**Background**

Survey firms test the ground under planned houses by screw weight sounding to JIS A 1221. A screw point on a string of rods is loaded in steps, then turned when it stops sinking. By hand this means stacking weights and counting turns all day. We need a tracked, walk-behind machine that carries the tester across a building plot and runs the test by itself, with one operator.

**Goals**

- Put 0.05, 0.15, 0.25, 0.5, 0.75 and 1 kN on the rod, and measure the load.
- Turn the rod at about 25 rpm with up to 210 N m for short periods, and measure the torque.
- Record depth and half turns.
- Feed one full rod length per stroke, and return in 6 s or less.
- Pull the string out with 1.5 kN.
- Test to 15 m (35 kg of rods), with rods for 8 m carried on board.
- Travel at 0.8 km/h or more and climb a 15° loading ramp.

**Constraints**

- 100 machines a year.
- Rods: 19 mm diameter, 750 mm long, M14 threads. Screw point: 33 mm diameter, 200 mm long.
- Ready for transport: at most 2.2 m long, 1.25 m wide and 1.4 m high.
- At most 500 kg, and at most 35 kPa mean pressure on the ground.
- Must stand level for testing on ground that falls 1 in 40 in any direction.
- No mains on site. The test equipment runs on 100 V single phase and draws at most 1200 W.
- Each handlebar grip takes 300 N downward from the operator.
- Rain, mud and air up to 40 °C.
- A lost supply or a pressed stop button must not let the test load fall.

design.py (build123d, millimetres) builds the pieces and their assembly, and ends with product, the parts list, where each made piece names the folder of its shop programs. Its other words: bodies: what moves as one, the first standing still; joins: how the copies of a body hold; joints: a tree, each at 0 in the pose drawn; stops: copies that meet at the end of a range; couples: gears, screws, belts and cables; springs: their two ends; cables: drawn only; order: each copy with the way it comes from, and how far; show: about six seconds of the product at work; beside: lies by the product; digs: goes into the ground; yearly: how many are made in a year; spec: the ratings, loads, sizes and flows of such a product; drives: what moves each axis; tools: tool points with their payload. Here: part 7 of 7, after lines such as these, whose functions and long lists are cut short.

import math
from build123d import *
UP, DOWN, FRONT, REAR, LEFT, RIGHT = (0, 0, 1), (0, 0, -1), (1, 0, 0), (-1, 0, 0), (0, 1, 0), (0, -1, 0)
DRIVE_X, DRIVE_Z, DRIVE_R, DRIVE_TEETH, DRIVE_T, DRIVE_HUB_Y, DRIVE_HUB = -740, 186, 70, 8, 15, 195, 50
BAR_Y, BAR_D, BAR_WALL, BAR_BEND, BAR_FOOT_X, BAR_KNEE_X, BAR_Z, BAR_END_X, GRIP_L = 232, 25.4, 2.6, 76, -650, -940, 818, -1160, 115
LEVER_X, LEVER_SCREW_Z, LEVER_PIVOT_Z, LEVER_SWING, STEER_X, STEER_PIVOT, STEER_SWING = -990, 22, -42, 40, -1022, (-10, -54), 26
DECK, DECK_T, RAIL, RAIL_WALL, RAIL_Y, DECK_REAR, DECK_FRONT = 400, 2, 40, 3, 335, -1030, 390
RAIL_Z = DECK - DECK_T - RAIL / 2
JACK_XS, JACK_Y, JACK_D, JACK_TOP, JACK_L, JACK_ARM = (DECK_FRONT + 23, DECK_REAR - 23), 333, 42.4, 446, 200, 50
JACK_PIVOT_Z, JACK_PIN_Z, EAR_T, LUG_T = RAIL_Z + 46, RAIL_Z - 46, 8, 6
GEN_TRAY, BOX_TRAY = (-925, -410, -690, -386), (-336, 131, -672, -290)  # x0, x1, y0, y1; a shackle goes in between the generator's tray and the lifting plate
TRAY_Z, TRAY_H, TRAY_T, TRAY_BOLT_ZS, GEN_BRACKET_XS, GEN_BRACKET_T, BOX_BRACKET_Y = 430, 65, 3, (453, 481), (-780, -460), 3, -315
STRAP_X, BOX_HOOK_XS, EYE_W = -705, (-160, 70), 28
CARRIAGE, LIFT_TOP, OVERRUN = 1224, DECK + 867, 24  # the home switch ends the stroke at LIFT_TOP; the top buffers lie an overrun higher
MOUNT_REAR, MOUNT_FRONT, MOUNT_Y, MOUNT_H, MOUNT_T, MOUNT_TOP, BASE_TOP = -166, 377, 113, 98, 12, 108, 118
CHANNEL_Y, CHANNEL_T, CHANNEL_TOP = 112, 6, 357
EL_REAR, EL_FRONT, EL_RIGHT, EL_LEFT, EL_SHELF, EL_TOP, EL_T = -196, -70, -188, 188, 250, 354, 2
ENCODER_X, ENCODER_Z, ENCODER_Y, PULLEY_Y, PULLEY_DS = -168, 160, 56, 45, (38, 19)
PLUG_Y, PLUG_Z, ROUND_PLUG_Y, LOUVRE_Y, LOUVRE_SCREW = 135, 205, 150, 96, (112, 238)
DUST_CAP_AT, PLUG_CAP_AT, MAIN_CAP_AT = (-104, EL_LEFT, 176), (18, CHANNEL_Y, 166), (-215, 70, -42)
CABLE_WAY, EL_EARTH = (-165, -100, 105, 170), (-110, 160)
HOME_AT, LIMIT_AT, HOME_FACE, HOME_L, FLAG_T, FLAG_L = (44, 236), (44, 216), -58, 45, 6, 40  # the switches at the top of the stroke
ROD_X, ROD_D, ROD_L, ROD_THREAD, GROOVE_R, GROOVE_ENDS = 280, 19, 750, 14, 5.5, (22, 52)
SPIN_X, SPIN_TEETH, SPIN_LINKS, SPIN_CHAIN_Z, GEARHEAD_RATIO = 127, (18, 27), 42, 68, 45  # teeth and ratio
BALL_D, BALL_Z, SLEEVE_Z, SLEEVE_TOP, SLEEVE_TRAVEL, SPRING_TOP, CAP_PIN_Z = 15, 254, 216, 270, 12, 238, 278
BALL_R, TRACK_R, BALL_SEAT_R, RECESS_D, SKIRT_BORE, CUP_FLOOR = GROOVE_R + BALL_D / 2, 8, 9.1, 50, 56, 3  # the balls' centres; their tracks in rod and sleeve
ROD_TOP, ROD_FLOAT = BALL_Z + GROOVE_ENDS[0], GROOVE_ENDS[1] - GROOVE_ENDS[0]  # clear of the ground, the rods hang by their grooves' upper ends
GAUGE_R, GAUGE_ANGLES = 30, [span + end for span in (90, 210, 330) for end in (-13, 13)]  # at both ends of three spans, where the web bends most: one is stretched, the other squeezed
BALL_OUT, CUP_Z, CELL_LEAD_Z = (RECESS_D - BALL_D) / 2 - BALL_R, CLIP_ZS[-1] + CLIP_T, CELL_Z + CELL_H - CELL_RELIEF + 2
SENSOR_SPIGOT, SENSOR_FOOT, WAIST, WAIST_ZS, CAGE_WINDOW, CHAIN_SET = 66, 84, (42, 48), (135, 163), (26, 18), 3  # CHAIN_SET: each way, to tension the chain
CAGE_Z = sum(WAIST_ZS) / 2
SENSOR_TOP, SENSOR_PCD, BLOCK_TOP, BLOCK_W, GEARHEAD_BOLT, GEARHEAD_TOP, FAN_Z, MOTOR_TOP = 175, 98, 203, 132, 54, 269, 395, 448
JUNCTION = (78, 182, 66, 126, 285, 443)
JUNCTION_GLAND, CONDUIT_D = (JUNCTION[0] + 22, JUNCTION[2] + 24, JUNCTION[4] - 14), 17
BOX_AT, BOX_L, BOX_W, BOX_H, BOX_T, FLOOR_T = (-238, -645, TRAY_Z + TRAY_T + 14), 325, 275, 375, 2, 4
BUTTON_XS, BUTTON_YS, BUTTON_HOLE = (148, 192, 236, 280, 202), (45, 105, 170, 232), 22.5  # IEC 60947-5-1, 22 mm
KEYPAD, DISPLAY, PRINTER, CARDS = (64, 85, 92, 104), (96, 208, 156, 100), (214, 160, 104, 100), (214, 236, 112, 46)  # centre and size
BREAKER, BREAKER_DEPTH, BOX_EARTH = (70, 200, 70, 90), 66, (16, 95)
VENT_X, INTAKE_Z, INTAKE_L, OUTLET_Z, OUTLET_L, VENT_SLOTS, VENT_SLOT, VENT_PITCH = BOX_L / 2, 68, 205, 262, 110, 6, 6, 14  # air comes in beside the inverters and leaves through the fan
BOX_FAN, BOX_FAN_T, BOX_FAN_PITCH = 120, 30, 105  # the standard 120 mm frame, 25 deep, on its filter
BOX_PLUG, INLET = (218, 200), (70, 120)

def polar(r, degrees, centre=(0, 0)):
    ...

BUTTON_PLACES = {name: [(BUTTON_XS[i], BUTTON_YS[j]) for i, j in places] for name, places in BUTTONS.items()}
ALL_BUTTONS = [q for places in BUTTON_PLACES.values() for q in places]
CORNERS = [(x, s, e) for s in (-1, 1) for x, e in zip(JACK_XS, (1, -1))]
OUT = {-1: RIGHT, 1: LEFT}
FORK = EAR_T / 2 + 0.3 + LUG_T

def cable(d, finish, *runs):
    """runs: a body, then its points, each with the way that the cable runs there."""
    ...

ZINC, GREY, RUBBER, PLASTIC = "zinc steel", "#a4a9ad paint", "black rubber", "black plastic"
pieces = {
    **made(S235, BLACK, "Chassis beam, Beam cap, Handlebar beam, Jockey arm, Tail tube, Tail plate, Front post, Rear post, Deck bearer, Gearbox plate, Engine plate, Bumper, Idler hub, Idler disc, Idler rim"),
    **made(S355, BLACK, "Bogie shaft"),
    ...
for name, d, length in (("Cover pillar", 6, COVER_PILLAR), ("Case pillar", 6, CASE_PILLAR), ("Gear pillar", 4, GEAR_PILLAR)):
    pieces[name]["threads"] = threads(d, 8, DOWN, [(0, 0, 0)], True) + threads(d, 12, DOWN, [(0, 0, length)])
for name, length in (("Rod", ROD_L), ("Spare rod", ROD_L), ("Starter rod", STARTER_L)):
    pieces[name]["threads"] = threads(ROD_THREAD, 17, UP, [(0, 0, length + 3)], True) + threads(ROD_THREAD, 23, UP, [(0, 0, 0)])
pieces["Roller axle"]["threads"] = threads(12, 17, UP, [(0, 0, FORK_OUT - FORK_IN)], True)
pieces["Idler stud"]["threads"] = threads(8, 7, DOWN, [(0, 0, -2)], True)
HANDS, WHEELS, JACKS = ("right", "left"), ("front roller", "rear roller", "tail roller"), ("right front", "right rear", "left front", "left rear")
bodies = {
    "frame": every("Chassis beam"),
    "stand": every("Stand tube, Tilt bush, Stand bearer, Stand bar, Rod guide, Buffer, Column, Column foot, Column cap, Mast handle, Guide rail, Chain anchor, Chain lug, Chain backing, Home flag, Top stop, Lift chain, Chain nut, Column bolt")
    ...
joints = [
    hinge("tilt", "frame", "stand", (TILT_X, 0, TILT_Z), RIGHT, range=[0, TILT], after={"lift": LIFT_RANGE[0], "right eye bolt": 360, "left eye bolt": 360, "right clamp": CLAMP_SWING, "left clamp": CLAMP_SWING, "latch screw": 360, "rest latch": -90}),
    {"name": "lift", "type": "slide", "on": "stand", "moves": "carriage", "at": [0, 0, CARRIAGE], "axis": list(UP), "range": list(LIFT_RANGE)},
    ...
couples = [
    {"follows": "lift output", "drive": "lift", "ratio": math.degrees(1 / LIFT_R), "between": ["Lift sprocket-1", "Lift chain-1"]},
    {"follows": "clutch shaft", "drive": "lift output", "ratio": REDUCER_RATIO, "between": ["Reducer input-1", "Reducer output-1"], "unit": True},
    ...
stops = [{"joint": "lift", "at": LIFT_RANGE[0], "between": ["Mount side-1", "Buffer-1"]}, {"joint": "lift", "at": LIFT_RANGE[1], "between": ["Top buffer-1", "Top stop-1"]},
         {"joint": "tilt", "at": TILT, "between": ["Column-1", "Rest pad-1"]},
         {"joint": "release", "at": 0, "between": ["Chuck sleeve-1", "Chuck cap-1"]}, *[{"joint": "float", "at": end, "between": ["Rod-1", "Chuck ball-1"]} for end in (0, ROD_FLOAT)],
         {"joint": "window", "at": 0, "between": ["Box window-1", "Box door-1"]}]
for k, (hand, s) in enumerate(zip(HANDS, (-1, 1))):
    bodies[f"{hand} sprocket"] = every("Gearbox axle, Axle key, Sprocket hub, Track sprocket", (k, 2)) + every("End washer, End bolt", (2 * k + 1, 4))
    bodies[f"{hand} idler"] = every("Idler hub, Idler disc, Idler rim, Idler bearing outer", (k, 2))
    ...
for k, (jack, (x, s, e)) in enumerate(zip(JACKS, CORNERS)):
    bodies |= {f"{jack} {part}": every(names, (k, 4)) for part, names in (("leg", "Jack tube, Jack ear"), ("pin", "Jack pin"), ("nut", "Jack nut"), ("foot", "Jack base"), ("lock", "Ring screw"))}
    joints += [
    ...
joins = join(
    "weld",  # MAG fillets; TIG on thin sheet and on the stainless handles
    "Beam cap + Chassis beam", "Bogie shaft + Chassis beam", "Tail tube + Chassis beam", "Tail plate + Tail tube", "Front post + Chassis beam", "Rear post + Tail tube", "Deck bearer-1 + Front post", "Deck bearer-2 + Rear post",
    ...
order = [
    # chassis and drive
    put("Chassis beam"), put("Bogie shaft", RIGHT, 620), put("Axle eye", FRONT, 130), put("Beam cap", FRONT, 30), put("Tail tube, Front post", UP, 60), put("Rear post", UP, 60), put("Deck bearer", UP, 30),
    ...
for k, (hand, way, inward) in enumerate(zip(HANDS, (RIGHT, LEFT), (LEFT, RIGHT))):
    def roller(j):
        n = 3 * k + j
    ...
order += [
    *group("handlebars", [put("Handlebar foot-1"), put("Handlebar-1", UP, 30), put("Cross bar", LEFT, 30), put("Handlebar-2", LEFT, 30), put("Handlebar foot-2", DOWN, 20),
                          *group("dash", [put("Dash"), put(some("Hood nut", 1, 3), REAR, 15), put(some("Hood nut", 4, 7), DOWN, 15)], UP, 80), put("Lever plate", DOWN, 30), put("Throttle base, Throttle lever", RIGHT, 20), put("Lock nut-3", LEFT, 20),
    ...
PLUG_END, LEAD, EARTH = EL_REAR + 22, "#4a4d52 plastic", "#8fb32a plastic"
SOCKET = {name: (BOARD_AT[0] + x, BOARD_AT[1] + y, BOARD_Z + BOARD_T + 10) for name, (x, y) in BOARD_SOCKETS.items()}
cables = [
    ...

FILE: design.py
    cable(6, LEAD, "box", ((BREAKER_DEPTH, 82, 215), FRONT), ((160, 112, 225), (3, 1, 0)), ((255, 160, 165), (1, 1, -2)), ((272, 193, 75), DOWN)),  # breaker to contactor
    cable(6, LEAD, "box", ((BREAKER_DEPTH, 82, 190), FRONT), ((175, 118, 175), (3, 1, -1)), ((218, 145, 90), DOWN)),  # breaker to power supply
    cable(3, EARTH, "box", ((BOX_EARTH[0], BOX_EARTH[1] + 14, FLOOR_T + 2), LEFT), ((17, 124, 30), UP), ((30, 92, 110), (1, -1, 4)), ((40, BREAKER[0] + 16, BREAKER[1] - 34), UP)),  # from the cord's earth terminal on the breaker
    cable(3, EARTH, "box", ((BOX_EARTH[0], BOX_EARTH[1] + 14, FLOOR_T + 2), LEFT), ((11, 135, 40), UP), ((11, 190, 140), (0, 1, 3)), ((14, BOX_PLUG[0] - 16, BOX_PLUG[1] - 15), UP)),  # earth to the socket
    cable(4, LEAD, "box", ((225, 96, 15), UP), ((205, 112, 100), (-1, 0, 3)), ((140, 122, 160), REAR), ((80, 141, 120), DOWN)),  # braking resistor to the lift's inverter
    *[cable(6, LEAD, "box", ((x0, 230, 89), UP), ((x0 - 35, 215, z), REAR), ((x1 + 30, 160, z), (-3, -1, 0)), ((x1, 141, 120), DOWN)) for x0, x1, z in ((272, 155, 150), (288, 75, 162))],  # contactor to inverters
    *[cable(7, LEAD, "box", ((x, 141, 120), UP), ((x, y - 40, z - 5), LEFT), ((min(x, 70) - 20, y, z), (-3, 1, 0)), ((22, y + 4, z), REAR)) for x, y, z in ((60, 198, 192), (125, 215, 205))],  # inverters to the socket
    cable(4, LEAD, "box", ((200, 145, 90), UP), ((195, 125, 110), RIGHT), (SOCKET["24 V"], DOWN)),  # 24 V to the board
    cable(3, LEAD, "box", ((209, 149, 90), UP), ((213, 168, 185), (0, 1, 2)), ((VENT_X + BOX_FAN_PITCH / 2, BOX_W - BOX_T - BOX_FAN_T, OUTLET_Z - BOX_FAN_PITCH / 2), LEFT)),  # 24 V to the fan, two cores
    cable(6, LEAD, "box", (SOCKET["Head"], UP), ((12, 130, 120), (0, 1, 3)), ((60, 215, 165), (1, 1, 1)), ((55, 240, 200), (-2, 0, 1)), ((22, 240, 205), REAR)),  # brake, encoders and gauges to the socket
    *[cable(d, LEAD, "box", (SOCKET[name], UP), ((x + 12, 116, 135), (-1, 1, 3)), ((x, 141, 120), DOWN)) for name, x, d in (("Inverter 1", 45, 5), ("Inverter 2", 112, 3))],  # RS-485; to the lift's inverter also the two cores of its brake relay
    cable(4, LEAD, "box", (SOCKET["Stop"], UP), ((205, 100, 240), (1, 0, 2)), ((BUTTON_XS[3], BUTTON_YS[0], BOX_H - 45), UP)),  # to the stop button and back
    cable(4, LEAD, "box", (SOCKET["Coil"], UP), ((200, 108, 135), (2, 0, 1)), ((280, 160, 130), (1, 2, -2)), ((290, 193, 75), DOWN)),  # contactor's coil
    cable(4, LEAD, "box", (SOCKET["Cards"], UP), ((150, 88, 215), (1, 1, 3)), ((190, 85, CARDS[1]), (3, -1, 0)), ((CARDS[0], 50, CARDS[1]), RIGHT)),
    *[cable(3, LEAD, "box", (SOCKET[name], UP), ((*SOCKET[name][:2], 240), UP), ((x, y, BOX_H - depth), UP)) for name, (x, y, *_), depth in (("Keypad", KEYPAD, 12), ("Display", DISPLAY, 28))],
    cable(4, LEAD, "box", (SOCKET["Printer"], UP), ((150, 90, 140), (1, 2, 2)), ((190, 95, PRINTER[1]), (3, -1, 0)), ((PRINTER[0], 66, PRINTER[1]), RIGHT)),
    *[cable(2, LEAD, "box", ((SOCKET["Buttons"][0] + 2.5 * (k - 5), *SOCKET["Buttons"][1:]), UP), ((120 + 2.5 * k, 60, 240), (1, 1, 3)), ((x, y, BOX_H - 45), UP)) for k, (x, y) in enumerate(ALL_BUTTONS) if (x, y) not in BUTTON_PLACES["Stop button"]],
    cable(7, LEAD, "carriage", ((PLUG_END, PLUG_Y + 18, PLUG_Z), FRONT), ((-148, PLUG_Y + 22, 240), UP), ((-165, 150, 278), (-2, -2, 2)), ((-187, 110, 290), RIGHT), ((-187, 49, 290), RIGHT)),  # lift motor
    cable(4, LEAD, "carriage", ((PLUG_END, PLUG_Y - 8, PLUG_Z + 6), FRONT), ((-150, PLUG_Y - 10, 245), UP), ((-150, 102, 275), RIGHT)),  # brake
    cable(4, LEAD, "carriage", ((PLUG_END, PLUG_Y + 6, PLUG_Z + 6), FRONT), ((-128, 155, 250), UP), ((-128, 150, 285), (0, -1, 1)), ((-128, 132, 290), RIGHT)),  # lift encoder
    cable(4, LEAD, "carriage", ((PLUG_END, PLUG_Y - 18, PLUG_Z - 6), FRONT), ((-152, 118, 178), DOWN), ((ENCODER_X + 8, ENCODER_Y + 36, ENCODER_Z), RIGHT)),  # depth encoder
    *[cable(3, LEAD, "carriage", ((PLUG_END, PLUG_Y - y, PLUG_Z + 6), FRONT), ((-140, 78, place[1] - 4), RIGHT), ((HOME_FACE - HOME_L, *place), FRONT)) for y, place in ((24, HOME_AT), (29, LIMIT_AT))],  # home and limit switches
    cable(3, EARTH, "carriage", ((PLUG_END, PLUG_Y + 24, PLUG_Z - 8), FRONT), ((-150, EL_EARTH[1], 160), DOWN), ((EL_EARTH[0] - 14, EL_EARTH[1], BASE_TOP + 2), FRONT)),  # earth
    cable(10, LEAD, "carriage", ((PLUG_END, PLUG_Y, PLUG_Z - 5), FRONT), ((EL_FRONT - 18, ROUND_PLUG_Y, PLUG_Z), FRONT)),  # on to the chuck unit
    cable(1.5, PLASTIC, "carriage", ((EL_FRONT + 5, ROUND_PLUG_Y + 25, PLUG_Z - 8), LEFT), ((EL_FRONT - 2, EL_LEFT + 5, PLUG_Z - 10), (-2, 1, -1)), ((DUST_CAP_AT[0] + 22, EL_LEFT + 6, DUST_CAP_AT[2] + 7), (-3, 0, -1))),  # the dust caps' lanyards
    cable(1.5, PLASTIC, "carriage", ((EL_REAR - 5, PLUG_Y - 46, PLUG_Z - 18), DOWN), ((MAIN_CAP_AT[0] - 6, MAIN_CAP_AT[1], MAIN_CAP_AT[2] + 23), DOWN)),
    cable(1.5, PLASTIC, "carriage", ((EL_FRONT + 55, ROUND_PLUG_Y - 8, PLUG_Z - 14), DOWN), ((PLUG_CAP_AT[0] - 13, CHANNEL_Y + 6, PLUG_CAP_AT[2] + 13), (1, 0, -1))),
    cable(CONDUIT_D, RUBBER, "carriage", ((EL_FRONT + 62, ROUND_PLUG_Y, PLUG_Z), FRONT), ((66, 130, PLUG_Z + 2), (3, -2.5, 0.8)), (JUNCTION_GLAND, UP), ((*JUNCTION_GLAND[:2], JUNCTION[4] + 14), UP)),  # conduit; its ribs aren't drawn
    cable(7, LEAD, "carriage", ((JUNCTION[0] + 22, JUNCTION[2] + 28, JUNCTION[4] + 14), UP), ((112, 98, 332), (1, 0, 2)), ((SPIN_X, JUNCTION[2] + 4, GEARHEAD_TOP + 75), RIGHT), ((SPIN_X, JUNCTION[2], GEARHEAD_TOP + 75), RIGHT)),  # spin motor and its encoder
    cable(4, LEAD, "carriage", ((JUNCTION[0] + 22, JUNCTION[2] + 18, JUNCTION[4] + 14), UP), ((118, 82, 362), (1, 0, 1)), ((JUNCTION[1] - 37, 80, 372), FRONT)),  # amplifier's supply and outputs
    cable(4, RUBBER, "carriage", ((JUNCTION[1] - 16, JUNCTION[2] + 20, 335), DOWN), ((JUNCTION[1] - 16, JUNCTION[2] + 22, JUNCTION[4] - 6), DOWN), ((205, 94, 205), (2, 0, -2)), ((262, 92, 160), (3, -1, -1)),
          ((ROD_X, 62, CELL_LEAD_Z), RIGHT), ((ROD_X, 35, CELL_LEAD_Z), RIGHT), ((*polar(GAUGE_R, GAUGE_ANGLES[0], (ROD_X, 0)), CELL_LEAD_Z), FRONT)),  # load cell
    cable(4, RUBBER, "carriage", ((JUNCTION[1] - 34, JUNCTION[2] + 20, 335), DOWN), ((JUNCTION[1] - 34, JUNCTION[2] + 22, JUNCTION[4] - 6), DOWN), ((SPIN_X, 84, 175), DOWN), ((SPIN_X, 64, BASE_TOP + 28), RIGHT),
          ((SPIN_X, 52, BASE_TOP + 28), RIGHT), ((*polar(WAIST[1] / 2 + 1, 45, (SPIN_X, 0)), CAGE_Z), RIGHT)),  # torque sensor
    *[cable(5, PLASTIC, "frame", ((-1004, s * BAR_Y, BAR_Z - 40), FRONT), ((-955, s * 200, 640), (0, -s, -4)), ((-935, s * 130, 400), (0, -s, -4)), ((DRIVE_X - 120, s * 60, 250), FRONT)) for s in (-1, 1)],  # steering clutches
    cable(5, PLASTIC, "frame", ((LEVER_X + 9, BAR_Y - 20, BAR_Z - 90), FRONT), ((-945, 175, 650), (0, -1, -4)), ((-945, 110, 420), (0, -1, -4)), ((DRIVE_X - 120, 30, 275), FRONT)),  # main clutch
    cable(5, PLASTIC, "frame", ((-872, 222, 692), FRONT), ((-800, 190, 675), (2, -1, -1)), ((-752, 150, 590), (1, -1.5, -3)), ((-715, 40, 548), RIGHT)),  # throttle, with the engine's stop wire
    *[cable(2, ZINC, "frame", ((x - e * 240, s * (RAIL_Y + RAIL / 2), RAIL_Z), OUT[s]), ((x - e * 215, s * 372, 310), (e, 0, -2)), ((x - e * 110, s * 374, 280), (e, 0, 0.2)),
            f"{jack} pin", ((x - e * JACK_ARM, s * (JACK_Y + FORK + 14), JACK_PIN_Z), OUT[-s])) for jack, (x, s, e) in zip(JACKS, CORNERS)],  # the jack pins' lanyards
    cable(8, RUBBER, "frame", ((BOX_HOOK_XS[1], BOX_TRAY[2] + 10, TRAY_Z - 20), RIGHT), ((BOX_HOOK_XS[1] - 8, BOX_TRAY[2] - 6, TRAY_Z + 20), UP),
          ((-60, -674, 580), (-5, 0, 4)), ((-225, -665, 715), (-5, 1, 3)), ((-244, -620, 738), (0, 5, 1)), ((-244, -578, 750), (0, 5, 1))),  # rubber cord across the control box's door, to its rear handle
]

product = {
    "name": "Tracked automatic screw weight sounding machine",
    "yearly": 100,
    "pieces": pieces,
    "bodies": bodies,
    "joins": joins,
    "joints": joints,
    "couples": couples,
    "stops": stops,
    "springs": [{"copy": "Chuck spring-1", "from": ["spindle", [ROD_X, 0, CARRIAGE + CUP_Z + CUP_FLOOR]], "to": ["sleeve", [ROD_X, 0, CARRIAGE + SPRING_TOP]]}],
    "drives": [
        {"joint": "lift", "by": ["Lift motor-1", "Lift rotor-1"], "rated": 2750, "peak": 3100, "speed": 160, "brake": True},  # 3 N m x 66.25 x 0.85, held to the reducer's 160 N m, on a radius of 58.1
        {"joint": "spin", "by": ["Spin motor-1", "Spin rotor-1"], "rated": 125, "peak": 210, "speed": 155},  # 2.18 N m x 67.5 x 0.85
        {"joint": "right track", "by": ["Engine-1", "Crankshaft-1"], "rated": 450, "peak": 600, "speed": 200, "brake": True},  # both tracks: the belt passes 6 N m, x 103 x 0.75
    ],
    "tools": [{"on": "Chuck shaft-1", "at": [ROD_X, 0, CARRIAGE + BALL_Z], "payload_kg": 35}],  # 15 m of rod
    "digs": ["Screw point-1", "Starter rod-1"],
    "beside": ["Ground plate-1"],
    "cables": cables,
    "order": order,
    "show": [
        {"move": {"right track": 180}, "seconds": 1},
        {"move": {"lift": -250, "float": ROD_FLOAT}, "seconds": 1.6},
        {"move": {"lift": -700, "spin": 720}, "seconds": 3, "steady": True},
        {"move": {"release": SLEEVE_TRAVEL}, "seconds": 0.4},
    ],
    "spec": {
        "grams": 400000,  # an estimate: tester 140 kg, control box 23.5, generator 21, rods 23, the rest carrier and deck
        "volts": 100, "watts": 1200,
        "loads": [{"on": "Chuck shaft-1", "newtons": 1500, "way": list(DOWN)}, {"joint": "spin", "newton_metres": 210}],  # drawing rods out; the motor's peak torque
    },
}
